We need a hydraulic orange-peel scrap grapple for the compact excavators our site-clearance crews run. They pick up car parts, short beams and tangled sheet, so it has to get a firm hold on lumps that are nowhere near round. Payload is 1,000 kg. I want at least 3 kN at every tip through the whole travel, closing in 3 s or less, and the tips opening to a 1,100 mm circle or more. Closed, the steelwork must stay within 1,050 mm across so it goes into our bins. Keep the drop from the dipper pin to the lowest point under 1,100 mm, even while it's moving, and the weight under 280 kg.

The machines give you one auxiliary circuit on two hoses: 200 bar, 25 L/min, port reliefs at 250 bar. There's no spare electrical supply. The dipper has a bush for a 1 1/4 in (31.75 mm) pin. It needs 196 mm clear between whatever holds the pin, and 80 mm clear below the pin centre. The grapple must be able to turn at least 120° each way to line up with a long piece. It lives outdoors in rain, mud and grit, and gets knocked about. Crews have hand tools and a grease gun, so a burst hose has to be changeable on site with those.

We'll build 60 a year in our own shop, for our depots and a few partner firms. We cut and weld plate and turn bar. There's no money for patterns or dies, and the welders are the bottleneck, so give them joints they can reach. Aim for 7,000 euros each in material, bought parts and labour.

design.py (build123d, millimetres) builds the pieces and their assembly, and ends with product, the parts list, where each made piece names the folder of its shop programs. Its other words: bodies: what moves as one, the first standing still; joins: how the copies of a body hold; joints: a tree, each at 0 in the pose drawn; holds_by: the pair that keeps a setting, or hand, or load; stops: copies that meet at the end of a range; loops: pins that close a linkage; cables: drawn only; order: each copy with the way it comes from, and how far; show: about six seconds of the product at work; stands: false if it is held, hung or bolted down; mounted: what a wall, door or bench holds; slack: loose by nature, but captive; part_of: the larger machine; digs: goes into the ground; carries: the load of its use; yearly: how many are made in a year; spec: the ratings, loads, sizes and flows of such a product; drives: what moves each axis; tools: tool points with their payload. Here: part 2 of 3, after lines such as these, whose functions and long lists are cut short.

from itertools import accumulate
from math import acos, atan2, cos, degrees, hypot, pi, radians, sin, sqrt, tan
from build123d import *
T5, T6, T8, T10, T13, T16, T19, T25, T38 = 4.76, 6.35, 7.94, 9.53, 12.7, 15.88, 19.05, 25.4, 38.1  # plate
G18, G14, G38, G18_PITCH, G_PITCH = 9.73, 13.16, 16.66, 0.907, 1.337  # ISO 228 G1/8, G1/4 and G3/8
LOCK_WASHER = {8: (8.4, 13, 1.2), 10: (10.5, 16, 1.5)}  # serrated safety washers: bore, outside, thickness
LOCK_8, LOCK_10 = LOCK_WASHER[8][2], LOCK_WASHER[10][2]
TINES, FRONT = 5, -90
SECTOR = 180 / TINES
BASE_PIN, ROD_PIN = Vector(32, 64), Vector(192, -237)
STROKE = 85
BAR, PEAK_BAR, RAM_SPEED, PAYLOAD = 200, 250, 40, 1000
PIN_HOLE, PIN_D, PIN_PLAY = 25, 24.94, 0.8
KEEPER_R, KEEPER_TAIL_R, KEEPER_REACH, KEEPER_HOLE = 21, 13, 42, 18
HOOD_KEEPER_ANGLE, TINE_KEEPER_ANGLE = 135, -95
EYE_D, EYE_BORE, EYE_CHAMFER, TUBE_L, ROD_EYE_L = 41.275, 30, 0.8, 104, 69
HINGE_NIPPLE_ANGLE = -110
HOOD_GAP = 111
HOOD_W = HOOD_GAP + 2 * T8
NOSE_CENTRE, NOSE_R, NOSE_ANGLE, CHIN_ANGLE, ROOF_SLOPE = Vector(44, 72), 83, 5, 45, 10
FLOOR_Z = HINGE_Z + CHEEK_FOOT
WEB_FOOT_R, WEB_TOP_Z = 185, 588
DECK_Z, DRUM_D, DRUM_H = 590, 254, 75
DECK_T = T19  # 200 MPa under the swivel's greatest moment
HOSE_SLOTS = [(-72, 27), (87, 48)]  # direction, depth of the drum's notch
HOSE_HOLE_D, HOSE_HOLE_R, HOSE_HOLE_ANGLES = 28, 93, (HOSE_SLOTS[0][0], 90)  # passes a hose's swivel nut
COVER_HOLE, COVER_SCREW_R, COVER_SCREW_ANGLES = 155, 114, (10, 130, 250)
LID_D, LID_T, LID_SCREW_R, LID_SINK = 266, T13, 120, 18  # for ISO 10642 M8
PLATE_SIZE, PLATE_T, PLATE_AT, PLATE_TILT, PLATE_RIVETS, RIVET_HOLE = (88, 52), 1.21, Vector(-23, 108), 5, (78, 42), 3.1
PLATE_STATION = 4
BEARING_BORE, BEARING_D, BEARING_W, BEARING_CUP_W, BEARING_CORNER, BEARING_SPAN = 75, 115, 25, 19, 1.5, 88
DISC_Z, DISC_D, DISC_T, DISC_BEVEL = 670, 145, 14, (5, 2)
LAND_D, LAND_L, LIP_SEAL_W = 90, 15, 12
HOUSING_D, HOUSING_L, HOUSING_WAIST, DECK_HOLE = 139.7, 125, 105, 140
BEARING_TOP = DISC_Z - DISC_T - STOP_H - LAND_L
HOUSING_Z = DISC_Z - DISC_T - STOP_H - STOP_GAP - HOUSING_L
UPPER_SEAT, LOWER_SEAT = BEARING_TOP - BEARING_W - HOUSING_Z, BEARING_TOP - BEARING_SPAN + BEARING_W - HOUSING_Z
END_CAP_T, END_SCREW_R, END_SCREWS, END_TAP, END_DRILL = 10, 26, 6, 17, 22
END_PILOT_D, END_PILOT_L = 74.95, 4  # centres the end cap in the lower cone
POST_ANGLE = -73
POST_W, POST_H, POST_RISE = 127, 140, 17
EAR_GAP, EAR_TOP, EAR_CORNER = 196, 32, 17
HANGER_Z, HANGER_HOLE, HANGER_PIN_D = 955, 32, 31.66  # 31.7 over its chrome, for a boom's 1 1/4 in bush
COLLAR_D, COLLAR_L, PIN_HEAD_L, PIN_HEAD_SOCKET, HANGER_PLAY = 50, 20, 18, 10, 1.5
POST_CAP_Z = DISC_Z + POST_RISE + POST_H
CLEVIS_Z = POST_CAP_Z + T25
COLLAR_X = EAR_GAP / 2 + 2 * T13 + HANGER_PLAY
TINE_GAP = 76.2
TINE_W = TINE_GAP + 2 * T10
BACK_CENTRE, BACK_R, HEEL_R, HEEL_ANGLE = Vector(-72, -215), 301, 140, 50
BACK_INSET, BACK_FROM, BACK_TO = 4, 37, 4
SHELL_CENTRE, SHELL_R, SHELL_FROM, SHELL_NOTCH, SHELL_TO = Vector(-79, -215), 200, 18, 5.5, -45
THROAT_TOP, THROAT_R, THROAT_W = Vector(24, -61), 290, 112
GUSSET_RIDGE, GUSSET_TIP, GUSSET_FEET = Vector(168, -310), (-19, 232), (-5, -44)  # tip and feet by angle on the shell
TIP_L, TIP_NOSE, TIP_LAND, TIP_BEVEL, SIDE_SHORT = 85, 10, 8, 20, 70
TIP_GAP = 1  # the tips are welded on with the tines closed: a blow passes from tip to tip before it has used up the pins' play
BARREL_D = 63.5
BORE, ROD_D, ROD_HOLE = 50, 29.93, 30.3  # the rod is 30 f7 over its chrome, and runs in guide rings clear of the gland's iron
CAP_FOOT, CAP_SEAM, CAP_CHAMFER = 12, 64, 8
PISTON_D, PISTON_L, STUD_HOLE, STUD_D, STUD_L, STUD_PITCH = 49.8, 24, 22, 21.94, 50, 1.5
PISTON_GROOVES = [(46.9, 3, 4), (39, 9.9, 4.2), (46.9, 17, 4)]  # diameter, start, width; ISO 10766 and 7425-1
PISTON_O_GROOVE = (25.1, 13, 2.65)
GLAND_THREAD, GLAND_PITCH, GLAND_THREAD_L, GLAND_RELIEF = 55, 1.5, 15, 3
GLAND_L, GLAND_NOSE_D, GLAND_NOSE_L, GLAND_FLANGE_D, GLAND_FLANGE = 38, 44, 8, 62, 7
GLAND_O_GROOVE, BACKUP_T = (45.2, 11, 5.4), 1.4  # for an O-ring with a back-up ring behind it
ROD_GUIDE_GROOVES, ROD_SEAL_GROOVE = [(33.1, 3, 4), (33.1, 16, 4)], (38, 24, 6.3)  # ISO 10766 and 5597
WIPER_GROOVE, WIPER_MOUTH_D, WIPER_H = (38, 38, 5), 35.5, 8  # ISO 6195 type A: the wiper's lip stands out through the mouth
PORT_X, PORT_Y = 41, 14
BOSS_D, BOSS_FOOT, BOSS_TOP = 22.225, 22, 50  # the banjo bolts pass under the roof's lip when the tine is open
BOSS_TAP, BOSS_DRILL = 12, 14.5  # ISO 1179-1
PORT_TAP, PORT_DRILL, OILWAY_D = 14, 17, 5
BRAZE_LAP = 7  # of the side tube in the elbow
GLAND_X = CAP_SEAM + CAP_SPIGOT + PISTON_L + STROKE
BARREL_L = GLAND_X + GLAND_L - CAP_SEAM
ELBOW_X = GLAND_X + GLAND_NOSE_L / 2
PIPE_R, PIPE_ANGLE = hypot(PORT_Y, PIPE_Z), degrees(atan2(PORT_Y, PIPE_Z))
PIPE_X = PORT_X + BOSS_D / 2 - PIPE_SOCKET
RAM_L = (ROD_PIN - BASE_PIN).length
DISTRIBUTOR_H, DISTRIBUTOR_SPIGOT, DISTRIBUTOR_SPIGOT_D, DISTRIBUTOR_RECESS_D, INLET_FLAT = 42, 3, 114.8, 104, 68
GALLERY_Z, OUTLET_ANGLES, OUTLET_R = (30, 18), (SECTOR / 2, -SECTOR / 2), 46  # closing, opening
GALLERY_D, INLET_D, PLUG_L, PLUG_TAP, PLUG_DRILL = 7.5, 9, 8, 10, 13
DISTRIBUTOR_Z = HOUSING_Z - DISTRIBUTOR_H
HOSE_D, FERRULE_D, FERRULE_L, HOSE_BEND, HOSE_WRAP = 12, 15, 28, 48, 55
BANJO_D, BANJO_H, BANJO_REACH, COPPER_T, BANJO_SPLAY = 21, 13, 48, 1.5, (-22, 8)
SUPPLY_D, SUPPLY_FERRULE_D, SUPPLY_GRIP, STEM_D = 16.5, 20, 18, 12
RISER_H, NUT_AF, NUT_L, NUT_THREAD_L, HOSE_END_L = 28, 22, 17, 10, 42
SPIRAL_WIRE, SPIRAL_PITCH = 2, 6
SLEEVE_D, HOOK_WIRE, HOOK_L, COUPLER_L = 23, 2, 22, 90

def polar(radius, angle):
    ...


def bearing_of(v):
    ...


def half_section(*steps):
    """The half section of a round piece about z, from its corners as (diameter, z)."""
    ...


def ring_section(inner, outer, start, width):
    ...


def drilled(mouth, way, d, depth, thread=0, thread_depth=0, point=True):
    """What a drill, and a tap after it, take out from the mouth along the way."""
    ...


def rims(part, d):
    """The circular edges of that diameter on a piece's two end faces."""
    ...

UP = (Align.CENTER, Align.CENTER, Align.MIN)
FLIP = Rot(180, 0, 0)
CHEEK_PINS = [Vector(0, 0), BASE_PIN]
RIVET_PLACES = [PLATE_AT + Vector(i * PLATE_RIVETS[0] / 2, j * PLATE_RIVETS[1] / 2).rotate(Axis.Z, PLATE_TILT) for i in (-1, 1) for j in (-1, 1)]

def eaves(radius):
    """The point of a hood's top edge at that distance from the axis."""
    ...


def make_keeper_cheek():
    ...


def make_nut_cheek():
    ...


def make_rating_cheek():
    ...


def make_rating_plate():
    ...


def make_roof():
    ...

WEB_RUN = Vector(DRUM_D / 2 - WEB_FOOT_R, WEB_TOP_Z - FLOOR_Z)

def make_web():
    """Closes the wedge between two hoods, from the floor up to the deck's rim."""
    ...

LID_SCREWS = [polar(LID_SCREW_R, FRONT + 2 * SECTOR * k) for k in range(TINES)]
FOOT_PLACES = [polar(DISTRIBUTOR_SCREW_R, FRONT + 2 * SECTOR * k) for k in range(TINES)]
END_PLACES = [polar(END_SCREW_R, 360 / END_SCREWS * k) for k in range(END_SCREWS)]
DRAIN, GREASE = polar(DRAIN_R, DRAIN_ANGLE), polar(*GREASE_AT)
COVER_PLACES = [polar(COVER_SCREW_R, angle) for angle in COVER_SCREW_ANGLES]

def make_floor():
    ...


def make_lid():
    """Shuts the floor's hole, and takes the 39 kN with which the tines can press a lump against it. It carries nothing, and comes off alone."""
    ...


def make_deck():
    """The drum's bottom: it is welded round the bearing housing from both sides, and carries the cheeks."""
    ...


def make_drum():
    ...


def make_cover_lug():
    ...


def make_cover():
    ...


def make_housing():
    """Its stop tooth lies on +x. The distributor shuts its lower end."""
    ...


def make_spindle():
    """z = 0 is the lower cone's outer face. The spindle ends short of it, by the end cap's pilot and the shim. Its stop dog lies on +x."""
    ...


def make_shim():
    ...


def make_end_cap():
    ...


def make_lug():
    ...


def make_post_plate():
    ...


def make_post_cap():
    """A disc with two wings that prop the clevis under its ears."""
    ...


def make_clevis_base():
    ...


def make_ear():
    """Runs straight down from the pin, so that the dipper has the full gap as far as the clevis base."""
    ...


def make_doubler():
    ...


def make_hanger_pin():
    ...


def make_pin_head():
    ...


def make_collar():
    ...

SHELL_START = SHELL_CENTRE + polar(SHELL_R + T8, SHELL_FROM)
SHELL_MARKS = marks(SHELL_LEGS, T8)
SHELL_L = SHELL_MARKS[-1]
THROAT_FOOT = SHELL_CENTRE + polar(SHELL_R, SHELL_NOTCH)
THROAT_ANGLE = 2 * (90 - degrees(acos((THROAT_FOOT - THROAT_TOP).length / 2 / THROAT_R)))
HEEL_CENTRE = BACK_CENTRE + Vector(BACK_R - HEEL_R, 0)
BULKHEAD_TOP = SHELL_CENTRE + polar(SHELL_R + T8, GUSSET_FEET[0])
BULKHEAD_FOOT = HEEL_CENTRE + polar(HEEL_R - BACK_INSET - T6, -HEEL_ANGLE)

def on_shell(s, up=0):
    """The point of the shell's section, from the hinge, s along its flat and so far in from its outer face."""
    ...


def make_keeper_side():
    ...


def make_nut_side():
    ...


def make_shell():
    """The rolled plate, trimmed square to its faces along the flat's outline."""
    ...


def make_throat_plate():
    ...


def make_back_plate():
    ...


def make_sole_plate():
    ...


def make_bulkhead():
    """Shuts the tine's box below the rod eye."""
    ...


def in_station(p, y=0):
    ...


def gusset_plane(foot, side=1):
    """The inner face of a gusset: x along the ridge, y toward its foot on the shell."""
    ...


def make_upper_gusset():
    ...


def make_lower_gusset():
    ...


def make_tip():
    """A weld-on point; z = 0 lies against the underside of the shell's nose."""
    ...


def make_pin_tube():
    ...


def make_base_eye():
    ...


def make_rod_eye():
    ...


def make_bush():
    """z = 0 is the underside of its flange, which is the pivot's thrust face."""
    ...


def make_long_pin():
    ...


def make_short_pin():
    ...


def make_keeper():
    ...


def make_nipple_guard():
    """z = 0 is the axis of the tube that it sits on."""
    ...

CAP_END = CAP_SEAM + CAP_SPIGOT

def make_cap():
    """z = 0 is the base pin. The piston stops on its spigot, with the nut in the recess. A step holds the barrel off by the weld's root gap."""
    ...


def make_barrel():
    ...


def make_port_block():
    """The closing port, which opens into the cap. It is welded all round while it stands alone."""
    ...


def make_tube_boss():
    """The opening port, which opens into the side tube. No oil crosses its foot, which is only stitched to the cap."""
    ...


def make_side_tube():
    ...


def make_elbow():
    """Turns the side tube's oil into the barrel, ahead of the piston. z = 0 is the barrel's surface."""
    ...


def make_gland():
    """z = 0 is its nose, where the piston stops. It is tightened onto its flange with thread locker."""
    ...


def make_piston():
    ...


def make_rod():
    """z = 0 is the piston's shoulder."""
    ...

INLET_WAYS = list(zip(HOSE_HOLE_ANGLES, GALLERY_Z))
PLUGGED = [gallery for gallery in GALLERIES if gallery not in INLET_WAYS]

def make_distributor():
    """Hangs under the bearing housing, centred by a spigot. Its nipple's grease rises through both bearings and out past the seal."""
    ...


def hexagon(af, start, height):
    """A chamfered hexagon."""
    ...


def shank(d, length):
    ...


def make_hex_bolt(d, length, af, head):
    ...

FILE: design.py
def make_cap_screw(d, length, head_d, key):
    with BuildPart() as screw:
        revolve(half_section((0, 0), (head_d, 0), (head_d, 0.9 * d), (head_d - 0.18 * d, d), (0, d)), Axis.Z)
        revolve(shank(d, length), Axis.Z)
        with BuildSketch(Plane.XY.offset(d)):
            RegularPolygon(key / 2, 6, major_radius=False)
        extrude(amount=-0.55 * d, mode=Mode.SUBTRACT)
    return screw.part


def make_sunk_screw(d, length, key):
    """Fitted with thread locker."""
    with BuildPart() as screw:
        revolve(half_section((0, 0), (0, -length), (0.8 * d, -length), (d, 0.1 * d - length), (d, -0.62 * d), (2.24 * d, 0)), Axis.Z)
        with BuildSketch():
            RegularPolygon(key / 2, 6, major_radius=False)
        extrude(amount=-0.44 * d, mode=Mode.SUBTRACT)
    return screw.part


def make_plug():
    """A taper plug, fitted with sealant; z = 0 is its outer face."""
    with BuildPart() as plug:
        revolve(shank(G18, PLUG_L), Axis.Z)
        with BuildSketch():
            RegularPolygon(5 / 2, 6, major_radius=False)
        extrude(amount=-4, mode=Mode.SUBTRACT)
    return plug.part


def make_nut(d, af, height, insert=0):
    with BuildPart() as nut:
        add(hexagon(af, 0, height))
        if insert:
            revolve(half_section((0, height), (0.94 * af, height), (0.94 * af, height + 0.6 * insert), (0.8 * af, height + insert), (0, height + insert)), Axis.Z)
        Hole(d / 2)
    return nut.part


def make_ring(inner, outer, width):
    with BuildPart() as ring:
        revolve(ring_section(inner, outer, 0, width), Axis.Z)
    return ring.part


def make_split_ring(inner, outer, width):
    with BuildPart() as ring:
        revolve(ring_section(inner, outer, 0, width), Axis.Z, 354)
    return ring.part


def make_o_ring(bore, cord):
    with BuildPart() as ring:
        Torus((bore + cord) / 2, cord / 2)
    return ring.part


def make_lip_ring(inner, outer, width, flare=0.6):
    """A U-section seal whose lips open toward z = 0. flare: how far, in diameter, each free lip stands into its seat."""
    lip = (outer - inner) / 4
    with BuildPart() as seal:
        revolve(half_section((inner - flare, 0), (inner + lip, 0), (inner + 1.5 * lip, width / 2), (outer - 1.5 * lip, width / 2), (outer - lip, 0), (outer + flare, 0), (outer, width), (inner, width)), Axis.Z)
    return seal.part


def make_wiper():
    """Its body snaps into the gland's groove; its lip stands out in front of the gland's face."""
    d, _, width = WIPER_GROOVE
    heel = ROD_D + 1
    with BuildPart() as wiper:
        revolve(half_section((heel, 0), (d + 0.6, 0), (d, width), (WIPER_MOUTH_D - 0.2, width), (heel, WIPER_H), (ROD_D - 0.6, WIPER_H), (heel, width - 1)), Axis.Z)
    return wiper.part


def make_shaft_seal():
    """Its lip, near z = 0, faces outward: it keeps dirt out and lets spare grease by."""
    case, lip = BEARING_D + 0.25, LAND_D - 1.2
    with BuildPart() as seal:
        revolve(half_section((case - 4, 0), (case, 0), (case, LIP_SEAL_W), (LAND_D + 1, LIP_SEAL_W), (LAND_D + 1, 5), (lip, 2), (LAND_D + 1, 1), (LAND_D + 5, 1), (LAND_D + 5, LIP_SEAL_W - 2), (case - 4, LIP_SEAL_W - 2)), Axis.Z)
    return seal.part


def make_piston_seal():
    """A slide ring on a rubber energiser, which the groove's floor squeezes."""
    floor, _, groove = PISTON_GROOVES[1]
    width, back = groove - 0.2, BORE - 4.2
    with BuildPart() as seal:
        revolve(half_section((floor - 1.2, 1.2), (back, 0.5), (back, 0), (BORE + 0.2, 0), (BORE + 0.2, width), (back, width), (back, width - 0.5), (floor - 1.2, width - 1.2)), Axis.Z)
    return seal.part


def make_rivet():
    grip = T8 + PLATE_T
    with BuildPart() as rivet:
        with BuildSketch(Plane.XZ):
            with BuildLine():
                RadiusArc((0, 1.8), (2.6, 0), 2.8)
                Polyline((2.6, 0), (1.5, 0), (1.5, -grip), (2.6, -grip))
                RadiusArc((2.6, -grip), (0, -grip - 1.8), 2.8)
                Line((0, -grip - 1.8), (0, 1.8))
            make_face()
        revolve(axis=Axis.Z)
    return rivet.part


def make_bearing_cup():
    """z = 0 is the back face, which bears on the housing's shoulder."""
    with BuildPart() as cup:
        revolve(half_section((98, 0), (BEARING_D - 2 * BEARING_CORNER, 0), (BEARING_D, BEARING_CORNER), (BEARING_D, BEARING_CUP_W), (110, BEARING_CUP_W)), Axis.Z)
    return cup.part


def make_bearing_cone():
    """Inner ring, rollers and cage."""
    with BuildPart() as cone:
        revolve(half_section((BEARING_BORE, 0), (85, 0), (85, 1), (98.58, 1), (109.93, BEARING_CUP_W), (99, 22), (95, BEARING_W),
                             (BEARING_BORE + 2 * BEARING_CORNER, BEARING_W), (BEARING_BORE, BEARING_W - BEARING_CORNER)), Axis.Z)
    return cone.part


def make_grease_nipple():
    with BuildPart() as nipple:
        add(hexagon(7, 0, 3))
        revolve(shank(6, 5), Axis.Z)
        revolve(half_section((0, 3), (5, 3), (4.4, 5.5), (6.5, 7), (6.5, 8), (4, 10), (0, 10)), Axis.Z)
        Hole(1)
    return nipple.part


BANJO_IN = 9  # as a DIN 7643 bolt of this size; its tip stays clear of the side tube's oilway
BANJO_SHANK = 2 * COPPER_T + BANJO_H + BANJO_IN


def make_banjo_bolt():
    with BuildPart() as bolt:
        add(hexagon(17, 0, 6))
        revolve(shank(G14, BANJO_SHANK), Axis.Z)
        add(drilled((0, 0, -BANJO_SHANK), (0, 0, 1), 6, BANJO_SHANK - 4), mode=Mode.SUBTRACT)
        with Locations(Plane.YZ.location * Pos(0, -COPPER_T - BANJO_H / 2)):
            Hole(4.5 / 2)
    return bolt.part


def ferrule(d, bore, end, socket=0):
    """A crimped ferrule on the stem of a hose fitting; the hose leaves it at z = end."""
    mouth = [(socket, end), (socket, end - SUPPLY_GRIP), (bore, end - SUPPLY_GRIP)] if socket else [(bore, end)]
    return half_section((bore, end - FERRULE_L), (d - 3, end - FERRULE_L), (d, end - FERRULE_L + 2), (d, end), *mouth)


def make_banjo():
    """A hose end: its eye lies about z, its hose leaves along -x."""
    with BuildPart() as stem:
        revolve(ring_section(OILWAY_D, 9, 0, BANJO_REACH - FERRULE_L), Axis.Z)
        revolve(ferrule(FERRULE_D, OILWAY_D, BANJO_REACH), Axis.Z)
    with BuildPart() as banjo:
        Cylinder(BANJO_D / 2, BANJO_H)
        chamfer(rims(banjo.part, BANJO_D), 1.5)
        add(stem.part, rotation=(0, -90, 0))
        Hole(G14 / 2 + 0.1)
        Cylinder(G14 / 2 + 2, 6, mode=Mode.SUBTRACT)
        Cylinder(OILWAY_D / 2, BANJO_REACH, rotation=(0, -90, 0), align=UP, mode=Mode.SUBTRACT)
    return banjo.part


STUD_IN = PORT_TAP - 2


def make_inlet_elbow():
    """An adjustable stud elbow: it leaves the port along z, and its cone for a swivel nut points along x. A lock nut holds it as it is turned."""
    reach = HOSE_HOLE_R - INLET_FLAT
    with BuildPart() as elbow:
        revolve(shank(G38, STUD_IN), Axis.Z)
        Cylinder(NUT_AF / 2, 3, align=UP)
        add(hexagon(NUT_AF, 3, 7))
        Cylinder(15 / 2, reach, align=UP)
        with Locations((0, 0, reach)):
            Box(19, 19, 19)
            Cylinder(G38 / 2, RISER_H, rotation=(0, 90, 0), align=UP)
        add(drilled((0, 0, -STUD_IN), (0, 0, 1), INLET_D, STUD_IN + reach), mode=Mode.SUBTRACT)
        add(drilled((RISER_H, 0, reach), (-1, 0, 0), INLET_D - 0.5, RISER_H), mode=Mode.SUBTRACT)
    return elbow.part


def swivel_nut():
    """z = 0 is its seat on the elbow's cone."""
    with BuildPart() as nut:
        add(hexagon(NUT_AF, -NUT_THREAD_L, NUT_L))
        Hole(INLET_D / 2)
        add(drilled((0, 0, -NUT_THREAD_L), (0, 0, 1), G38, NUT_THREAD_L, point=False), mode=Mode.SUBTRACT)
    return nut.part


def make_hose_end():
    with BuildPart() as end:
        add(swivel_nut())
        revolve(ring_section(INLET_D, STEM_D, 0, HOSE_END_L - FERRULE_L), Axis.Z)
        revolve(ferrule(SUPPLY_FERRULE_D, INLET_D, HOSE_END_L, SUPPLY_D), Axis.Z)
    return end.part


UNION_Z = DISTRIBUTOR_Z + GALLERY_Z[0] + RISER_H
UNION_STEM = [(HOSE_HOLE_R, 600), (106, 636), (121, 670)]  # from the axis, height
UNION_LEAN = 108


def make_hose_union():
    """The front hose's end: a long bent stem leads from its swivel nut up through the deck and out of the drum. It is drawn in the plane y = 0, about its seat."""
    stem = [Vector(r - HOSE_HOLE_R, 0, z - UNION_Z) for r, z in UNION_STEM]
    lean = Vector(cos(radians(UNION_LEAN)), 0, sin(radians(UNION_LEAN)))
    with BuildPart() as union:
        add(swivel_nut())
        revolve(ring_section(INLET_D, STEM_D, 0, stem[0].Z), Axis.Z)
        with BuildLine() as path:
            Spline(*stem, tangents=((0, 0, 1), lean))
        with BuildSketch(Plane.XY.offset(stem[0].Z)):
            Circle(STEM_D / 2)
            Circle(INLET_D / 2, mode=Mode.SUBTRACT)
        sweep(path=path.wire())
        revolve(Plane(origin=stem[-1], z_dir=lean) * ferrule(SUPPLY_FERRULE_D, INLET_D - 1, FERRULE_L, SUPPLY_D), Axis(stem[-1], lean))
    return union.part


def make_coupler(female):
    """ISO 7241-A, 1/2 in; the hose leaves at z = 0."""
    nose = [(26, 50), (26, 56), (36, 58), (36, 68), (33, 70), (33, 76), (36, 78), (36, COUPLER_L), (21, COUPLER_L), (21, 66), (INLET_D, 66)] if female else \
           [(24, 50), (24, 62), (20.5, 64), (20.5, 70), (17.5, 72), (17.5, 75), (20.5, 77), (20.5, COUPLER_L - 2), (17, COUPLER_L), (INLET_D, COUPLER_L)]
    with BuildPart() as coupler:
        add(hexagon(27, 36, 14))
        Hole(INLET_D / 2)
        revolve(half_section((INLET_D, SUPPLY_GRIP), (SUPPLY_D, SUPPLY_GRIP), (SUPPLY_D, 0), (SUPPLY_FERRULE_D, 0), (SUPPLY_FERRULE_D, FERRULE_L), (15, FERRULE_L + 2), (15, 36), (INLET_D, 36)), Axis.Z)
        revolve(half_section((INLET_D, 50), *nose), Axis.Z)
    return coupler.part


def make_grommet(gripped):
    """z = 0 is the deck's underside."""
    bore, waist, lip = 0.96 * gripped, HOSE_HOLE_D + 0.6, HOSE_HOLE_D + 4
    with BuildPart() as grommet:
        revolve(half_section((bore, -3), (HOSE_HOLE_D, -3), (lip, -1), (lip, 0), (waist, 0), (waist, DECK_T), (lip, DECK_T), (lip, DECK_T + 3), (bore, DECK_T + 3)), Axis.Z)
    return grommet.part


# ================================================================ places
STATIONS = [Rot(0, 0, FRONT + 2 * SECTOR * k) for k in range(TINES)]
BETWEEN = [station * Rot(0, 0, SECTOR) for station in STATIONS]
POST = Rot(0, 0, POST_ANGLE)
POST_ENDS = [POST, POST * Rot(0, 0, 180)]


def upright(y, p=Vector(0, 0), angle=0):
    """For a piece whose z runs along a station's pins, from y toward the nuts."""
    return Plane(origin=in_station(p, y), x_dir=(1, 0, 0), z_dir=(0, -1, 0)).location * Rot(0, 0, angle)


def laid(point, heading):
    """For a plate that starts at a point of the plane y = 0, and bends to the right of its heading."""
    way = polar(1, heading)
    return Plane(origin=point, x_dir=(way.X, 0, way.Y), z_dir=(way.Y, 0, -way.X)).location


def gusset_places(foot):
    """On both sides of a tine, each with its thickness outward."""
    planes = [gusset_plane(foot, side) for side in (1, -1)]
    inside = in_station(SHELL_CENTRE + polar(SHELL_R + T8, GUSSET_TIP[0]))
    return [(plane.offset(-T6) if plane.to_local_coords(inside + Vector(0, plane.origin.Y, 0)).Z > 0 else plane).location for plane in planes]


def each(*places):
    """These places at every station."""
    return [station * place for station in STATIONS for place in places]


def spot(place, x=0, y=0, z=0):
    return list((place * Pos(x, y, z)).position)


def way(place, x=0, y=0, z=0):
    return list((place * Pos(x, y, z)).position - place.position)


RAM_ANGLE = bearing_of(ROD_PIN - BASE_PIN)
RAM = Pos(in_station(BASE_PIN)) * Rot(0, -RAM_ANGLE, 0)


def in_line(x):
    """For a round piece on the cylinder's axis."""
    return RAM * Pos(x, 0, 0) * Rot(0, 90, 0)


HINGE_TUBE = upright(0, angle=HINGE_NIPPLE_ANGLE)
BASE_EYE, ROD_EYE = upright(0, BASE_PIN, RAM_ANGLE + 90), upright(0, ROD_PIN, RAM_ANGLE + 90)
EYES = [(HINGE_TUBE, TUBE_L), (BASE_EYE, TUBE_L), (ROD_EYE, ROD_EYE_L)]
PIVOTS = [(upright(HOOD_W / 2, pin_at, HOOD_KEEPER_ANGLE), HOOD_W) for pin_at in CHEEK_PINS] + [(upright(TINE_W / 2, ROD_PIN, TINE_KEEPER_ANGLE), TINE_W)]
PISTON_X = GLAND_X - PISTON_L
PORTS = [RAM * Pos(PORT_X, y, BOSS_TOP) * Rot(0, 0, splay) for y, splay in zip((PORT_Y, -PORT_Y), BANJO_SPLAY)]
OUTLETS = [Pos(polar(OUTLET_R, angle)) * Pos(0, 0, DISTRIBUTOR_Z) * Rot(0, 180, 0) for angle in OUTLET_ANGLES]
BANJOS = each(*PORTS) + each(*OUTLETS)
BANJO_MIDDLE = Pos(0, 0, COPPER_T + BANJO_H / 2)
INLETS = [Rot(0, 0, angle) * Pos(INLET_FLAT, 0, DISTRIBUTOR_Z + z) * Rot(0, 90, 0) * Rot(0, 0, 180) for angle, z in INLET_WAYS]
RISERS = [Rot(0, 0, angle) * Pos(HOSE_HOLE_R, 0, DISTRIBUTOR_Z + z + RISER_H) for angle, z in INLET_WAYS]
PLUGS = [Rot(0, 0, angle) * Pos(HOUSING_D / 2 - 0.5, 0, DISTRIBUTOR_Z + z) * Rot(0, 90, 0) for angle, z in PLUGGED]
UPPER_BEARING, LOWER_BEARING = Pos(0, 0, HOUSING_Z + UPPER_SEAT), Pos(0, 0, HOUSING_Z + LOWER_SEAT) * FLIP
SPINDLE = STATIONS[0] * Pos(0, 0, BEARING_TOP - BEARING_SPAN)
LID_Z = FLOOR_Z - T10 - LID_T
TIP = laid(in_station(on_shell(SHELL_L)), bearing_of(on_shell(SHELL_L) - on_shell(SHELL_MARKS[3]))) * FLIP
TIP_PROUD = (spot(TIP)[0] - (TIP_NOSE / 2 * cos(radians(SECTOR)) + TIP_GAP / 2) / sin(radians(SECTOR)) + min(0, way(TIP, z=TIP_LAND)[0])) / -way(TIP, 1)[0]
EAR = laid((EAR_GAP / 2 + T13, 0, HANGER_Z + EAR_TOP), -90)
HANGER = POST * Pos(0, 0, HANGER_Z) * Rot(0, 90, 0) * Rot(0, 0, 90)
CROSS_BOLT = HANGER * Pos(0, 0, COLLAR_X + COLLAR_L / 2) * Rot(0, -90, 0)
RATING = STATIONS[PLATE_STATION] * upright(-HOOD_W / 2)
GROMMETS = [Pos(polar(HOSE_HOLE_R, angle)) * Pos(0, 0, DECK_Z - DECK_T) for angle in HOSE_HOLE_ANGLES]
UNION_MOUTH = Rot(0, 0, HOSE_SLOTS[0][0]) * Pos(UNION_STEM[-1][0], 0, UNION_STEM[-1][1]) * Rot(0, 90 - UNION_LEAN, 0) * Pos(0, 0, FERRULE_L)

FRONT_HOSE = [(39, -110, 741), (59, -174, 775), (68, -240, 741), (66, -317, 660), (61, -438, 505), (67, -512, 350), (102, -514, 242), (172, -480, 203), (238, -397, 228), (254, -318, 248), (248, -240, 198), (236, -198, 166)]
BACK_HOSE = [(0, 93, 592), (3, 97, 640), (0, 116, 696), (-24, 168, 728), (-20, 240, 714), (38, 272, 674), (108, 232, 656), (152, 135, 656), (147, 0, 660), (126, -92, 646), (112, -156, 564), (120, -179, 428), (121, -172, 290), (127, -160, 190)]
TENDERS = [[(124, -524, 236), (188, -509, 126), (252, -494, 16)], [(151, -90, 638), (152, -30, 633), (141, 60, 633), (124, 120, 640), (104, 165, 644)]]
HUNG = {"front": FRONT_HOSE[1], "back": BACK_HOSE[-3]}
COUPLERS = [Plane(origin=FRONT_HOSE[-1], z_dir=(-0.45, 0.68, -0.58)).location, Plane(origin=BACK_HOSE[-1], z_dir=(0.08, 0.15, -1)).location]

if __name__ == "__main__":
    keeper_cheek, nut_cheek, roof, web, cover_lug = make_keeper_cheek(), make_nut_cheek(), make_roof(), make_web(), make_cover_lug()
    post_plate, ear, doubler = make_post_plate(), make_ear(), make_doubler()
    keeper_side, nut_side, shell, throat, back, sole, bulkhead = make_keeper_side(), make_nut_side(), make_shell(), make_throat_plate(), make_back_plate(), make_sole_plate(), make_bulkhead()
    upper_gusset, lower_gusset, tip = make_upper_gusset(), make_lower_gusset(), make_tip()
    pin_tube, base_eye, rod_eye, bush, long_pin, short_pin, keeper, guard = make_pin_tube(), make_base_eye(), make_rod_eye(), make_bush(), make_long_pin(), make_short_pin(), make_keeper(), make_nipple_guard()
    cap, barrel, block, tube_boss, side_tube, elbow = make_cap(), make_barrel(), make_port_block(), make_tube_boss(), make_side_tube(), make_elbow()
    gland, piston, rod = make_gland(), make_piston(), make_rod()
    keeper_screw, lid_screw, cover_screw = make_hex_bolt(8, 16, 13, 5.3), make_sunk_screw(8, 25, 5), make_sunk_screw(5, 12, 3)
    distributor_screw, end_screw, rivet, plug = make_cap_screw(6, 55, 10, 5), make_cap_screw(10, 30, 16, 8), make_rivet(), make_plug()
    pin_nut, pin_washer, piston_nut, nipple = make_nut(20, 30, 18, 6), make_ring(21, 37, 3), make_nut(STUD_HOLE, 32, 16, 6), make_grease_nipple()
    cup, cone = make_bearing_cup(), make_bearing_cone()
    guide_ring, piston_seal = make_split_ring(PISTON_GROOVES[0][0], BORE - 0.02, PISTON_GROOVES[0][2] - 0.1), make_piston_seal()
    rod_guide = make_split_ring(ROD_D + 0.09, ROD_GUIDE_GROOVES[0][0], ROD_GUIDE_GROOVES[0][2] - 0.1)
    rod_seal, wiper = make_lip_ring(ROD_D, ROD_SEAL_GROOVE[0], ROD_SEAL_GROOVE[2] - 0.5), make_wiper()
    gland_o_ring, backup_ring, piston_o_ring = make_o_ring(45, 3), make_split_ring(GLAND_O_GROOVE[0], BORE - 0.02, BACKUP_T), make_o_ring(21.5, 2)
    washer_8, washer_10 = make_ring(*LOCK_WASHER[8]), make_ring(*LOCK_WASHER[10])
    banjo, banjo_bolt, copper_ring, inlet_elbow = make_banjo(), make_banjo_bolt(), make_ring(13.5, 18, COPPER_T), make_inlet_elbow()
    web_place = Plane(origin=(WEB_FOOT_R, 0, FLOOR_Z), x_dir=(0, 1, 0), z_dir=(WEB_RUN.Y, 0, -WEB_RUN.X)).location
    pipe = RAM * Rot(PIPE_ANGLE, 0, 0)

    assembly = Compound(children=[
        HANGER * Pos(0, 0, -COLLAR_X - PIN_HEAD_SOCKET) * make_hanger_pin(),  # Hanger pin-1
        HANGER * Pos(0, 0, -COLLAR_X - PIN_HEAD_L) * make_pin_head(),  # Pin head-1
        HANGER * Pos(0, 0, COLLAR_X) * make_collar(),  # Collar-1
        CROSS_BOLT * Pos(0, 0, COLLAR_D / 2) * make_hex_bolt(6, 60, 10, 4),  # Cross bolt-1
        CROSS_BOLT * FLIP * Pos(0, 0, COLLAR_D / 2) * make_nut(6, 10, 5.2, 1.8),  # Cross nut-1
        *[end * EAR * ear for end in POST_ENDS],  # Ear
        *[end * EAR * Pos(EAR_TOP, 0, -T13) * doubler for end in POST_ENDS],  # Doubler
        POST * Pos(0, 0, CLEVIS_Z) * make_clevis_base(),  # Clevis base-1
        POST * Pos(0, 0, POST_CAP_Z) * make_post_cap(),  # Post cap-1
        *[end * Pos(0, -T38 / 2, DISC_Z + POST_RISE) * Rot(90, 0, 0) * post_plate for end in POST_ENDS],  # Post plate
        POST * Pos(0, T38 / 2, DISC_Z) * Rot(90, 0, 0) * make_lug(),  # Lug-1
        SPINDLE * make_spindle(),  # Spindle-1
        SPINDLE * Pos(0, 0, -END_CAP_T) * make_end_cap(),  # End cap-1
        SPINDLE * Pos(0, 0, END_PILOT_L) * make_shim(),  # Shim-1
        *[SPINDLE * Pos(p.X, p.Y, -END_CAP_T - LOCK_10) * washer_10 for p in END_PLACES],  # End cap washer
        *[SPINDLE * Pos(p.X, p.Y, -END_CAP_T - LOCK_10) * FLIP * end_screw for p in END_PLACES],  # End cap screw
        *[place * cone for place in (UPPER_BEARING, LOWER_BEARING)],  # Bearing cone
        *[place * cup for place in (UPPER_BEARING, LOWER_BEARING)],  # Bearing cup
        Pos(0, 0, HOUSING_Z + HOUSING_L - 1) * FLIP * make_shaft_seal(),  # Swivel seal-1
        Pos(0, 0, HOUSING_Z) * Rot(0, 0, -FRONT) * make_housing(),  # Bearing housing-1
        Pos(0, 0, FLOOR_Z - T10) * make_floor(),  # Floor-1
        Pos(0, 0, DECK_Z - DECK_T) * make_deck(),  # Deck-1
        Pos(0, 0, DECK_Z) * make_drum(),  # Drum-1
        *[Rot(0, 0, angle) * Pos(COVER_SCREW_R, 0, DECK_Z + DRUM_H - T10) * cover_lug for angle in COVER_SCREW_ANGLES],  # Cover lug
        Pos(0, 0, DECK_Z + DRUM_H) * make_cover(),  # Cover-1
        *[Pos(p.X, p.Y, DECK_Z + DRUM_H + T5) * cover_screw for p in COVER_PLACES],  # Cover screw
        *[place * keeper_cheek for place in each(upright(HOOD_W / 2))],  # Keeper cheek
        *[place * nut_cheek for place in each(upright(-HOOD_GAP / 2))[:PLATE_STATION]],  # Nut cheek
        RATING * Pos(0, 0, -T8) * make_rating_cheek(),  # Rating cheek-1
        RATING * Pos(PLATE_AT) * Rot(0, 0, PLATE_TILT) * make_rating_plate(),  # Rating plate-1
        *[RATING * Pos(p.X, p.Y, PLATE_T) * rivet for p in RIVET_PLACES],  # Rivet
        *[place * roof for place in each(laid(in_station(eaves(DRUM_D / 2)), ROOF_SLOPE))],  # Roof
        *[place * web_place * web for place in BETWEEN],  # Web
        Pos(0, 0, LID_Z) * make_lid(),  # Lid-1
        *[Pos(p.X, p.Y, LID_Z + (LID_SINK - 2.24 * 8) / 2) * FLIP * lid_screw for p in LID_SCREWS],  # Lid screw
        Pos(0, 0, DISTRIBUTOR_Z) * make_distributor(),  # Distributor-1

        *[Pos(p.X, p.Y, DISTRIBUTOR_Z) * FLIP * distributor_screw for p in FOOT_PLACES],  # Distributor screw
        *[place * plug for place in PLUGS],  # Gallery plug
        *[place * inlet_elbow for place in INLETS],  # Inlet elbow
        RISERS[0] * make_hose_union(),  # Hose union-1
        RISERS[1] * make_hose_end(),  # Hose end-1
        GROMMETS[0] * make_grommet(STEM_D),  # Union grommet-1
        GROMMETS[1] * make_grommet(SUPPLY_D),  # Hose grommet-1
        COUPLERS[0] * make_coupler(True),  # Coupler socket-1
        COUPLERS[1] * make_coupler(False),  # Coupler plug-1
        *[place * keeper_side for place in each(upright(TINE_W / 2))],  # Keeper side
        *[place * nut_side for place in each(upright(-TINE_GAP / 2))],  # Nut side
        *[place * shell for place in each(laid(in_station(SHELL_START), SHELL_FROM - 90))],  # Shell
        *[place * throat for place in each(laid(in_station(THROAT_TOP), bearing_of(THROAT_FOOT - THROAT_TOP) + THROAT_ANGLE / 2))],  # Throat plate
        *[place * back for place in each(laid(in_station(BACK_CENTRE + polar(BACK_R - BACK_INSET, BACK_FROM)), BACK_FROM - 90))],  # Back plate
        *[place * sole for place in each(laid(in_station(HEEL_CENTRE + polar(HEEL_R - BACK_INSET, -HEEL_ANGLE)), -90 - HEEL_ANGLE))],  # Sole plate
        *[place * bulkhead for place in each(laid(in_station(BULKHEAD_TOP), bearing_of(BULKHEAD_FOOT - BULKHEAD_TOP)) * FLIP)],  # Bulkhead
        *[place * upper_gusset for place in each(*gusset_places(GUSSET_FEET[0]))],  # Upper gusset
        *[place * lower_gusset for place in each(*gusset_places(GUSSET_FEET[1]))],  # Lower gusset
        *[place * tip for place in each(TIP * Pos(TIP_PROUD, 0, 0))],  # Tip
        *[place * pin_tube for place in each(HINGE_TUBE)],  # Pin tube
        *[place * base_eye for place in each(BASE_EYE)],  # Base eye
        *[place * rod_eye for place in each(ROD_EYE)],  # Rod eye
        *[place * bush for place in each(*[tube * turn * Pos(0, 0, length / 2) for tube, length in EYES for turn in (Pos(), FLIP)])],  # Bush
        *[place * guard for place in each(*[tube * Rot(0, 90, 0) * Rot(0, 0, 90) for tube in (BASE_EYE, ROD_EYE)])],  # Nipple guard
        *[place * nipple for place in each(*[tube * Pos(EYE_D / 2, 0, 0) * Rot(0, 90, 0) for tube, _ in EYES])],  # Grease nipple
        Pos(GREASE.X, GREASE.Y, DISTRIBUTOR_Z) * FLIP * nipple,  # Grease nipple-16
        *[place * long_pin for place in each(PIVOTS[0][0], PIVOTS[1][0])],  # Long pin
        *[place * short_pin for place in each(PIVOTS[2][0])],  # Short pin
        *[place * keeper for place in each(*[pivot * Pos(0, 0, -T6) for pivot, _ in PIVOTS])],  # Keeper
        *[place * washer_8 for place in each(*[pivot * Pos(KEEPER_REACH, 0, -T6 - LOCK_8) for pivot, _ in PIVOTS])],  # Keeper washer
        *[place * keeper_screw for place in each(*[pivot * Pos(KEEPER_REACH, 0, -T6 - LOCK_8) * FLIP for pivot, _ in PIVOTS])],  # Keeper screw
        *[place * pin_washer for place in each(*[pivot * Pos(0, 0, width + PIN_PLAY) for pivot, width in PIVOTS])],  # Pin washer
        *[place * pin_nut for place in each(*[pivot * Pos(0, 0, width + PIN_PLAY + 3) for pivot, width in PIVOTS])],  # Pin nut
        *[place * cap for place in each(in_line(0))],  # Cap
        *[place * barrel for place in each(in_line(CAP_SEAM) * Rot(0, 0, 180 + PIPE_ANGLE))],  # Barrel
        *[place * block for place in each(RAM * Pos(PORT_X, PORT_Y, 0))],  # Port block
        *[place * tube_boss for place in each(RAM * Pos(PORT_X, -PORT_Y, 0))],  # Tube boss
        *[place * side_tube for place in each(pipe * Pos(PIPE_X, 0, PIPE_R) * Rot(0, 90, 0))],  # Side tube
        *[place * elbow for place in each(pipe * Pos(ELBOW_X, 0, BARREL_D / 2))],  # Elbow
        *[place * gland for place in each(in_line(GLAND_X))],  # Gland
        *[place * gland_o_ring for place in each(in_line(GLAND_X + GLAND_O_GROOVE[1] + (GLAND_O_GROOVE[2] - BACKUP_T) / 2))],  # Gland O-ring
        *[place * backup_ring for place in each(in_line(GLAND_X + sum(GLAND_O_GROOVE[1:]) - BACKUP_T))],  # Back-up ring
        *[place * rod_guide for place in each(*[in_line(GLAND_X + start + 0.05) for _, start, _ in ROD_GUIDE_GROOVES])],  # Rod guide ring
        *[place * rod_seal for place in each(in_line(GLAND_X + ROD_SEAL_GROOVE[1] + 0.5))],  # Rod seal
        *[place * wiper for place in each(in_line(GLAND_X + WIPER_GROOVE[1]))],  # Wiper
        *[place * rod for place in each(in_line(GLAND_X))],  # Rod
        *[place * piston for place in each(in_line(PISTON_X))],  # Piston
        *[place * piston_seal for place in each(in_line(PISTON_X + PISTON_GROOVES[1][1] + 0.1))],  # Piston seal
        *[place * guide_ring for place in each(*[in_line(PISTON_X + start + 0.05) for _, start, _ in PISTON_GROOVES[::2]])],  # Guide ring
        *[place * piston_o_ring for place in each(in_line(PISTON_X + PISTON_O_GROOVE[1] + PISTON_O_GROOVE[2] / 2))],  # Piston O-ring
        *[place * piston_nut for place in each(in_line(PISTON_X) * FLIP)],  # Piston nut
        *[place * Pos(0, 0, z) * copper_ring for place in BANJOS for z in (0, COPPER_T + BANJO_H)],  # Sealing washer
        *[place * BANJO_MIDDLE * banjo for place in BANJOS],  # Banjo
        *[place * Pos(0, 0, 2 * COPPER_T + BANJO_H) * banjo_bolt for place in BANJOS],  # Banjo bolt
    ])


# ================================================================ product
S355, WEAR, ALLOY = "structural steel S355", "wear steel 450 HB", "alloy steel 42CrMo4"
RED, OXIDE, BROWN, GREY = "#b3202f paint", "#94463a paint", "#54402f paint", "#7d675f paint"
PUSH = BAR / 10 * pi / 4 * BORE ** 2
CLOSING_TORQUE = 2_000_000  # N mm at each hinge, after friction
LUMP_SQUEEZE, TIP_SNAG = 39_000, 6100  # newtons at the relief pressure: a lump pressed against the lid, and one tip caught on something fixed


def spread(length):
    """The angle at the hinge between the cylinder's two pins, when they are so far apart."""
    return degrees(acos((BASE_PIN.length ** 2 + ROD_PIN.length ** 2 - length ** 2) / (2 * BASE_PIN.length * ROD_PIN.length)))


TINE_OPEN = spread(RAM_L) - spread(RAM_L - STROKE)
CYLINDER_SWING = bearing_of(ROD_PIN.rotate(Axis.Z, TINE_OPEN) - BASE_PIN) - RAM_ANGLE


def made(name, material, finish, **more):
    return {name: {"folder": name.lower().replace(" ", "_"), "material": material, "finish": finish, **more}}


def bought(name, sold_as, finish="zinc steel", **more):
    return {name: {"bought": sold_as, "finish": finish, **more}}


def thread(male, d, pitch, start, end):
    return [{"male": male, "d": d, "pitch": pitch, "from": [0, 0, start], "to": [0, 0, end]}]


def copies(name, k, count=1, pick=None):
    """The copies of a piece at station k, which has so many of them."""
    names = [f"{name}-{k * count + n + 1}" for n in range(count)]
    return names if pick is None else [names[n] for n in pick]


def one(name, k, count=1, n=0):
    return f"{name}-{k * count + n + 1}"


def numbered(name, count):
    return copies(name, 0, count)


def cheeks(k):
    return [one("Keeper cheek", k), "Rating cheek-1" if k == PLATE_STATION else one("Nut cheek", k)]


def sides(k):
    return [one("Keeper side", k), one("Nut side", k)]


def pin_of(k, n):
    """Pivots: 0 the tine's hinge, 1 the cylinder's base, 2 the rod's eye."""
    return one("Short pin", k) if n == 2 else one("Long pin", k, 2, n)


def eye_of(k, n):
    return one(("Pin tube", "Base eye", "Rod eye")[n], k)


def pin_set(k, n):
    return [pin_of(k, n), *[one(name, k, 3, n) for name in ("Keeper", "Keeper washer", "Keeper screw", "Pin washer", "Pin nut")]]


def eye_set(k, n):
    return [eye_of(k, n), *copies("Bush", k, 6, (2 * n, 2 * n + 1)), one("Grease nipple", k, 3, n), *[one("Nipple guard", k, 2, n - 1)] * (n > 0)]


def banjo_set(pair):
    """Washers, banjos, washers and bolts of two ports. The first five pairs are on the cylinders, the others on the distributor."""
    return [copies("Sealing washer", pair, 4, (0, 2)), copies("Banjo", pair, 2), copies("Sealing washer", pair, 4, (1, 3)), copies("Banjo bolt", pair, 2)]


def bodies(k):
    def single(*names):
        return [one(name, k) for name in names]

    return {f"tine {k + 1}": sides(k) + single("Shell", "Throat plate", "Back plate", "Sole plate", "Bulkhead", "Tip") + copies("Upper gusset", k, 2) + copies("Lower gusset", k, 2) + eye_set(k, 0) + pin_set(k, 2),
            f"barrel {k + 1}": single("Cap", "Barrel", "Port block", "Tube boss", "Side tube", "Elbow", "Gland", "Gland O-ring", "Back-up ring", "Rod seal", "Wiper") + eye_set(k, 1)
            + copies("Rod guide ring", k, 2) + sum(banjo_set(k), []),
            f"rod {k + 1}": single("Rod", "Piston", "Piston seal", "Piston O-ring", "Piston nut") + copies("Guide ring", k, 2) + eye_set(k, 2)}


def welds(k):
    """MAG fillet welds. Cap to barrel is a full butt weld, 41 MPa at the relief pressure; bosses, side tube and elbow are TIG welded."""
    shell, after = one("Shell", k), (k + 1) % TINES
    pairs = [(c, other) for c in cheeks(k) for other in ("Floor-1", "Deck-1", "Drum-1", one("Roof", k))]
    pairs += [(one("Roof", k), "Drum-1"), (one("Web", k), cheeks(k)[0]), (one("Web", k), cheeks(after)[1]), (one("Web", k), "Floor-1"), (one("Web", k), "Deck-1")]
    pairs += [(side, one(name, k)) for side in sides(k) for name in ("Shell", "Throat plate", "Back plate", "Sole plate", "Bulkhead")]
    pairs += [(side, eye_of(k, 0)) for side in sides(k)] + [(one("Tip", k), shell)]
    pairs += [(one(name, k, 2, n), other) for name in ("Upper gusset", "Lower gusset") for n in (0, 1) for other in (shell, sides(k)[n])]
    pairs += [(pin_of(k, n), one("Keeper", k, 3, n)) for n in range(3)] + [(eye_of(k, n), one("Nipple guard", k, 2, n - 1)) for n in (1, 2)]
    pairs += [(one(a, k), one(b, k)) for a, b in (("Cap", "Barrel"), ("Cap", "Port block"), ("Cap", "Tube boss"), ("Tube boss", "Side tube"), ("Elbow", "Barrel"), ("Rod", "Rod eye"))]
    return pairs + [(one("Cap", k), eye_of(k, 1))]


def joints(k):
    station, n = STATIONS[k], k + 1
    axis = way(station, y=-1)
    return [{"name": f"tine {n}", "type": "hinge", "on": "head", "moves": f"tine {n}", "at": spot(station * HINGE_TUBE), "axis": axis, "range": [0, TINE_OPEN]},
            {"name": f"cylinder {n}", "type": "hinge", "on": "head", "moves": f"barrel {n}", "at": spot(station * RAM), "axis": axis, "range": [0, CYLINDER_SWING]},
            {"name": f"ram {n}", "type": "slide", "on": f"barrel {n}", "moves": f"rod {n}", "at": spot(station * RAM, GLAND_X), "axis": way(station * RAM, 1), "range": [-STROKE, 0]}]


def put(names, direction=None, travel=60, **more):
    step = {"put": [names] if isinstance(names, str) else names, **more}
    return step if direction is None else {**step, "from": list(direction), "travel": travel}


def group(name, *steps):
    return {"group": name, "steps": list(steps)}


def head_steps():
    """The head's weldment, in its five-station jig."""
    steps = [put("Floor-1")] + [put(cheek_name, (0, 0, 1)) for k in range(TINES) for cheek_name in cheeks(k)]
    steps += [group("deck", put("Deck-1"), put("Bearing housing-1", (0, 0, 1), 80)), put("@deck", (0, 0, 1), 130), put("Drum-1", (0, 0, 1)), put(numbered("Cover lug", 3), (0, 0, 1))]
    steps += [put(one("Web", k), way(BETWEEN[k], 1, 0, 0.4), 150) for k in range(TINES)]
    steps += [put(one("Roof", k), (0, 0, 1)) for k in range(TINES)]
    return steps + [put("Rating plate-1", way(RATING, z=1), 30), put(numbered("Rivet", 4), way(RATING, z=1), 30)]


def bush_steps(k, n):
    tube = STATIONS[k] * EYES[n][0]
    return [put(one("Bush", k, 6, 2 * n), way(tube, z=1), 40), put(one("Bush", k, 6, 2 * n + 1), way(tube, z=-1), 40), put(one("Grease nipple", k, 3, n), way(tube, 1), 25)]


def tine_group(k):
    station = STATIONS[k]
    outward, under = way(station, 1), way(station, 1, 0, -1)
    steps = [put(one("Shell", k)), put(one("Tip", k), (0, 0, -1)), *[put(side, way(station, 1, 0, 0.1), 200) for side in sides(k)], put(one("Throat plate", k), way(station, -1), 100),
             put(eye_of(k, 0), way(station, y=1), 110), put(one("Bulkhead", k), outward, 120), put(one("Sole plate", k), under, 80), put(one("Back plate", k), outward, 80)]
    steps += [put(one(name, k, 2, n), way(station, 1, side, rise), 100) for name, rise in (("Lower gusset", -1), ("Upper gusset", 0.3)) for n, side in enumerate((0.2, -0.2))]
    return group(f"tine {k + 1}", *steps, *bush_steps(k, 0))


def cylinder_groups(k):
    """Barrel, gland and rod are built aside; the rod goes in with its gland and piston.
    Every oil-tight weld is laid while it is free all round: the side tube is welded to its boss on the bench, and comes last."""
    ram, n = STATIONS[k] * RAM, k + 1
    out, back, top = way(ram, 1), way(ram, -1), way(ram, z=1)
    elbow_way = way(ram * Rot(PIPE_ANGLE, 0, 0), z=1)
    return [group(f"gland {n}", put(one("Gland", k)), put(one("Rod guide ring", k, 2, 1), back, 25), put(one("Rod guide ring", k, 2, 0), back, 15), put(one("Rod seal", k), out, 30), put(one("Wiper", k), out, 15),
                  put(one("Back-up ring", k), back, 20), put(one("Gland O-ring", k), back, 20)),
            group(f"piston {n}", put(one("Piston", k)), put(one("Piston O-ring", k), out, 20), put(one("Piston seal", k), out, 20), put(one("Guide ring", k, 2, 0), back, 15), put(one("Guide ring", k, 2, 1), out, 15)),
            group(f"rod {n}", put(one("Rod", k)), put(one("Rod eye", k), out, 30), put(one("Nipple guard", k, 2, 1), top, 20), *bush_steps(k, 2),
                  put(f"@gland {n}", back, 105), put(f"@piston {n}", back, 55), put(one("Piston nut", k), back, 30)),
            group(f"side tube {n}", put(one("Tube boss", k)), put(one("Side tube", k), out, 15)),
            group(f"cylinder {n}", put(one("Barrel", k)), put(one("Cap", k), back, 20), put(eye_of(k, 1), back, 30), put(one("Nipple guard", k, 2, 0), top, 20),
                  put(one("Port block", k), top, 20), put(one("Elbow", k), elbow_way, 20), put(f"@side tube {n}", path=[way(ram, -BRAZE_LAP - 1), way(ram, z=35)]), *bush_steps(k, 1), put(f"@rod {n}", out, 95))]


def pin_steps(k, n):
    keeper_way, nut_way, name = way(STATIONS[k], y=1), way(STATIONS[k], y=-1), f"pin {3 * k + n + 1}"
    return [group(name, put(pin_of(k, n)), put(one("Keeper", k, 3, n), keeper_way, 15)), put("@" + name, keeper_way, 165 if n < 2 else 135),
            put(one("Keeper washer", k, 3, n), keeper_way, 10), put(one("Keeper screw", k, 3, n), keeper_way, 20),
            put(one("Pin washer", k, 3, n), nut_way, 32), put(one("Pin nut", k, 3, n), nut_way, 30)]


def cylinder_steps(k):
    ram = STATIONS[k] * RAM
    return [*cylinder_groups(k), put(f"@cylinder {k + 1}", way(ram, 1), 150), *pin_steps(k, 1),
            *[put(names, DOWNWARD, 60) for names in banjo_set(TINES + k)], *[put(names, way(ram, z=1), 30) for names in banjo_set(k)]]


def tine_steps(k):
    return [tine_group(k), put(f"@tine {k + 1}", way(STATIONS[k] * RAM, 1), 380), *pin_steps(k, 0), *pin_steps(k, 2)]


def hose(body_points, d=SUPPLY_D, finish="black rubber"):
    return {"d": d, "finish": finish, "through": body_points}


def lying(body, points):
    """Points on a body, each with the way from its one neighbour to the other."""
    return [[body, list(p), list((Vector(b) - Vector(a)).normalized())] for a, p, b in zip(points[:1] + points, points, points[1:] + points[-1:])]


def supply_hose(start, points, coupler, body, hung, guard):
    """A hose from a ferrule to its coupler, and the spiral guard on it. hung: the point from which it hangs free; guard: how far from each end the guard stops."""
    route = Edge.make_spline([start.position, *map(Vector, points)], tangents=[Vector(way(start, z=1)), Vector(way(coupler, z=1))], scale=False)
    length = route.length
    fast = route.trim(0, Vector(hung)).length

    def at(s, aside=Vector(), heading=None):
        return ["head" if s < fast else body, list(route @ (s / length) + aside), list(heading or route % (s / length))]

    count = round(length / 45)
    core = [["head", spot(start, z=-SUPPLY_GRIP), way(start, z=1)], *[at(length * n / count) for n in range(count + 1)], [body, spot(coupler, z=SUPPLY_GRIP), way(coupler, z=1)]]
    spiral, across = [], Vector(way(start, 1))
    for n in range(int(4 * (length - sum(guard)) / SPIRAL_PITCH)):
        s = guard[0] + n * SPIRAL_PITCH / 4
        along = route % (s / length)
        across = (across - along * across.dot(along)).normalized()
        out = across.rotate(Axis((0, 0, 0), along), 90 * n) * (SUPPLY_D + SPIRAL_WIRE) / 2
        spiral.append(at(s, out, (along.cross(out) * 2 * pi + along * SPIRAL_PITCH).normalized()))
    return [hose(core), hose(spiral, SPIRAL_WIRE, "#626264 plastic")]


def cylinder_hose(k, n):
    """A 1/4 in hose, 290 long between two banjos that are clocked at crimping. It bends over the base eye."""
    ram, barrel_body = STATIONS[k] * RAM, f"barrel {k + 1}"
    outlet, port = STATIONS[k] * OUTLETS[n] * BANJO_MIDDLE, STATIONS[k] * PORTS[n] * BANJO_MIDDLE
    end, leaving = Vector(spot(port, -BANJO_REACH)), Vector(way(port, 1))
    rising = Vector(way(ram, cos(radians(HOSE_WRAP)), -sin(radians(BANJO_SPLAY[n] / 2)), sin(radians(HOSE_WRAP)))).normalized()
    crest = end - (rising + leaving).normalized() * (rising - leaving).length * HOSE_BEND
    return hose([["head", spot(outlet, -BANJO_REACH), way(outlet, -1)], [barrel_body, list(crest), list(rising)], [barrel_body, list(end), list(leaving)]], HOSE_D)


def tender_hook(end, before):
    """The wire loop at one end of a hose tender."""
    along = (Vector(end) - Vector(before)).normalized()
    across = along.cross(Vector(0, 0, 1)).normalized() * (SLEEVE_D / 2 - HOOK_WIRE)
    return hose([["head", list(Vector(end) + offset), list(heading.normalized())] for offset, heading in ((across, along), (along * HOOK_L, -across), (-across, -along))], HOOK_WIRE, "zinc steel")


def oil_ways():
    """Through each gallery to the front station's hose, and from its banjos into the cap end and the rod end."""
    station = STATIONS[0]
    galleries = [(spot(riser, z=5), spot(station * outlet * BANJO_MIDDLE, 2 - BANJO_REACH)) for riser, outlet in zip(RISERS, OUTLETS)]
    rooms = [spot(station * RAM, PISTON_X / 2 + CAP_END / 2), spot(station * RAM, ELBOW_X, 0, (BORE + GLAND_NOSE_D) / 4)]
    return galleries + [(spot(station * port * BANJO_MIDDLE, 2 - BANJO_REACH), room) for port, room in zip(PORTS, rooms)]


def grab(opening):
    """All five rams at that share of their stroke."""
    return {**{f"ram {k + 1}": -STROKE * opening for k in range(TINES)}, "front hose": 40 * opening}


K = range(TINES)
MOVING = {name: members for k in K for name, members in bodies(k).items()}
HEAD = [*[name for k in K for name in cheeks(k) + pin_set(k, 0) + pin_set(k, 1) + sum(banjo_set(TINES + k), [])], *numbered("Roof", TINES), *numbered("Web", TINES), "Floor-1", "Deck-1", "Drum-1",
        *numbered("Cover lug", 3), "Cover-1", *numbered("Cover screw", 3), "Rating plate-1", *numbered("Rivet", 4), "Bearing housing-1", *numbered("Bearing cup", 2), "Swivel seal-1",
        "Lid-1", *numbered("Lid screw", TINES), "Distributor-1", *numbered("Distributor screw", TINES), *numbered("Gallery plug", len(PLUGS)), "Grease nipple-16",
        *numbered("Inlet elbow", 2), "Hose union-1", "Hose end-1", "Union grommet-1", "Hose grommet-1"]
POST_WELDS = [("Spindle-1", "Lug-1"), ("Post cap-1", "Clevis base-1")] + [pair for n in (1, 2) for pair in (
    (f"Post plate-{n}", "Lug-1"), (f"Post plate-{n}", "Post cap-1"), (f"Ear-{n}", "Clevis base-1"), (f"Doubler-{n}", f"Ear-{n}"))]
UPWARD, DOWNWARD = (0, 0, 1), (0, 0, -1)

product = {
    "name": "Five-tine orange-peel scrap grapple",
    "yearly": 60,
    "pieces": {
        **{name: piece for plate in ("Keeper cheek", "Nut cheek", "Rating cheek", "Roof", "Web", "Floor", "Deck", "Drum", "Cover lug", "Bearing housing", "Keeper side", "Nut side", "Throat plate", "Back plate",
                                     "Sole plate", "Bulkhead", "Upper gusset", "Lower gusset", "Pin tube", "Base eye", "Rod eye", "Nipple guard", "Cap", "Port block", "Tube boss", "Side tube", "Elbow")
           for name, piece in made(plate, S355, RED).items()},
        **made("Shell", WEAR, RED), **made("Tip", WEAR, RED), **made("Lid", WEAR, RED), **made("Cover", S355, GREY), **made("Rating plate", "aluminium 5052-H32", "#4a3c34 paint"),
        **made("Barrel", S355, RED, threads=thread(False, GLAND_THREAD, GLAND_PITCH, BARREL_L - GLAND_THREAD_L, BARREL_L)),
        **made("Gland", "ductile iron", "blackened steel", threads=thread(True, GLAND_THREAD, GLAND_PITCH, GLAND_L - GLAND_THREAD_L, GLAND_L - GLAND_RELIEF)),
        **made("Piston", "ductile iron", "cast iron"), **made("Rod", "steel C45", "chrome"), **made("Bush", "phosphor bronze", "bronze"),
        **made("Long pin", ALLOY, "#5b5753 steel"), **made("Short pin", ALLOY, "#5b5753 steel"), **made("Keeper", S355, "#45403d steel"),
        **made("Distributor", S355, "zinc steel"), **made("End cap", "steel C45", "blackened steel"),
        **made("Shim", "steel DC01", "steel"), **made("Spindle", ALLOY, GREY), **made("Lug", S355, OXIDE), **made("Post plate", S355, OXIDE), **made("Post cap", S355, BROWN),
        **made("Clevis base", S355, BROWN), **made("Ear", S355, BROWN), **made("Doubler", S355, BROWN),
        **made("Hanger pin", ALLOY, "chrome"), **made("Pin head", S355, "#7a4526 paint"), **made("Collar", S355, "#7a4526 paint"),
        **bought("Cross bolt", "ISO4017 M6x60"), **bought("Cross nut", "ISO7040 M6"), **bought("Keeper screw", "ISO4017 M8x16"), **bought("Lid screw", "ISO10642 M8x25"),
        **bought("Distributor screw", "ISO4762 M6x55"), **bought("End cap screw", "ISO4762 M10x30"), **bought("Cover screw", "ISO10642 M5x12", "blackened steel"),
        **bought("Pin nut", "ISO10511 M20x1.5"), **bought("Pin washer", "ISO7089 M20"), **bought("Rivet", f"RIVET 3x{T8 + PLATE_T:g}"),
        **bought("Piston nut", "lock nut DIN 985 M22x1.5, class 10", material="steel", grams=70, threads=thread(False, STUD_HOLE, STUD_PITCH, 0, 16)),
        **{name: piece for size, washer in ((8, "Keeper washer"), (10, "End cap washer"))
           for name, piece in bought(washer, "serrated safety washer {:g}x{:g}x{:g}".format(*LOCK_WASHER[size]), material="spring steel", grams=1).items()},
        **bought("Bearing cup", "taper roller bearing 32015 X, 75x115x25", "steel", material="bearing steel 100Cr6", grams=270),
        **bought("Bearing cone", "taper roller bearing 32015 X, 75x115x25", "steel", material="bearing steel 100Cr6", grams=650),
        **bought("Swivel seal", "radial shaft seal DIN 3760 90x115x12 NBR", "black rubber", material="rubber NBR", grams=70),
        **bought("Gland O-ring", "ORING 45x3", "black rubber", material="rubber NBR"), **bought("Piston O-ring", "ORING 21.5x2", "black rubber", material="rubber NBR"),
        **bought("Rod seal", "U-cup rod seal 30x38x5.8, polyurethane, 400 bar", "blue plastic", material="TPU", grams=3),
        **bought("Wiper", "rod wiper ISO 6195 A 30x38x5/8 NBR", "black rubber", material="rubber NBR", grams=3),
        **bought("Back-up ring", "split back-up ring 45.2x50x1.4, PTFE", "white plastic", material="PTFE", grams=1, flexible=True),
        **bought("Rod guide ring", "split guide ring ISO 10766 30x33.1x4, acetal", "black plastic", material="acetal (POM)", grams=1, flexible=True),
        **bought("Piston seal", "double-acting piston seal 50x39x4.2, polyurethane on NBR, 400 bar", "blue plastic", material="TPU", grams=4),
        **bought("Guide ring", "split guide ring ISO 10766 50x46.9x4, acetal", "black plastic", material="acetal (POM)", grams=1, flexible=True),
        **bought("Grease nipple", "grease nipple DIN 71412 A M6", material="steel", grams=3, threads=thread(True, 6, 1, 0, -5)),
        **bought("Sealing washer", "copper sealing ring DIN 7603 A 13.5x18x1.5", "copper", material="copper", grams=1),
        **bought("Banjo", "banjo hose end G1/4, crimped on 1/4 in extra-flexible compact hose SAE 100R19 with abrasion-resistant cover, 280 bar, bend radius 30", material="steel", grams=50),
        **bought("Banjo bolt", "banjo bolt G1/4", material="steel", grams=30, threads=thread(True, G14, G_PITCH, BOSS_TAP - BANJO_SHANK, -BANJO_SHANK)),
        **bought("Gallery plug", "taper plug DIN 906 R1/8", material="steel", grams=3, threads=thread(True, G18, G18_PITCH, 0, -PLUG_L)),
        **bought("Inlet elbow", "adjustable stud elbow G3/8 with NBR seal and 60 degree cone, 315 bar", material="steel", grams=110, threads=thread(True, G38, G_PITCH, 0, -STUD_IN)
                 + [{"male": True, "d": G38, "pitch": G_PITCH, "from": [RISER_H - STUD_IN, 0, HOSE_HOLE_R - INLET_FLAT], "to": [RISER_H, 0, HOSE_HOLE_R - INLET_FLAT]}]),
        **{name: piece for end, shape, grams in (("Hose end", "straight", 75), ("Hose union", "long bent", 130))
           for name, piece in bought(end, f"{shape} hose end with swivel nut G3/8 and NBR O-ring, crimped on 3/8 in compact hose SAE 100R19, 280 bar, bend radius 50",
                                     material="steel", grams=grams, threads=thread(False, G38, G_PITCH, -NUT_THREAD_L, 0)).items()},
        **bought("Union grommet", "slit grommet for 12 in a 28 hole, NBR", "black rubber", material="rubber NBR", grams=16),
        **bought("Hose grommet", "slit grommet for 16.5 in a 28 hole, NBR", "black rubber", material="rubber NBR", grams=13),
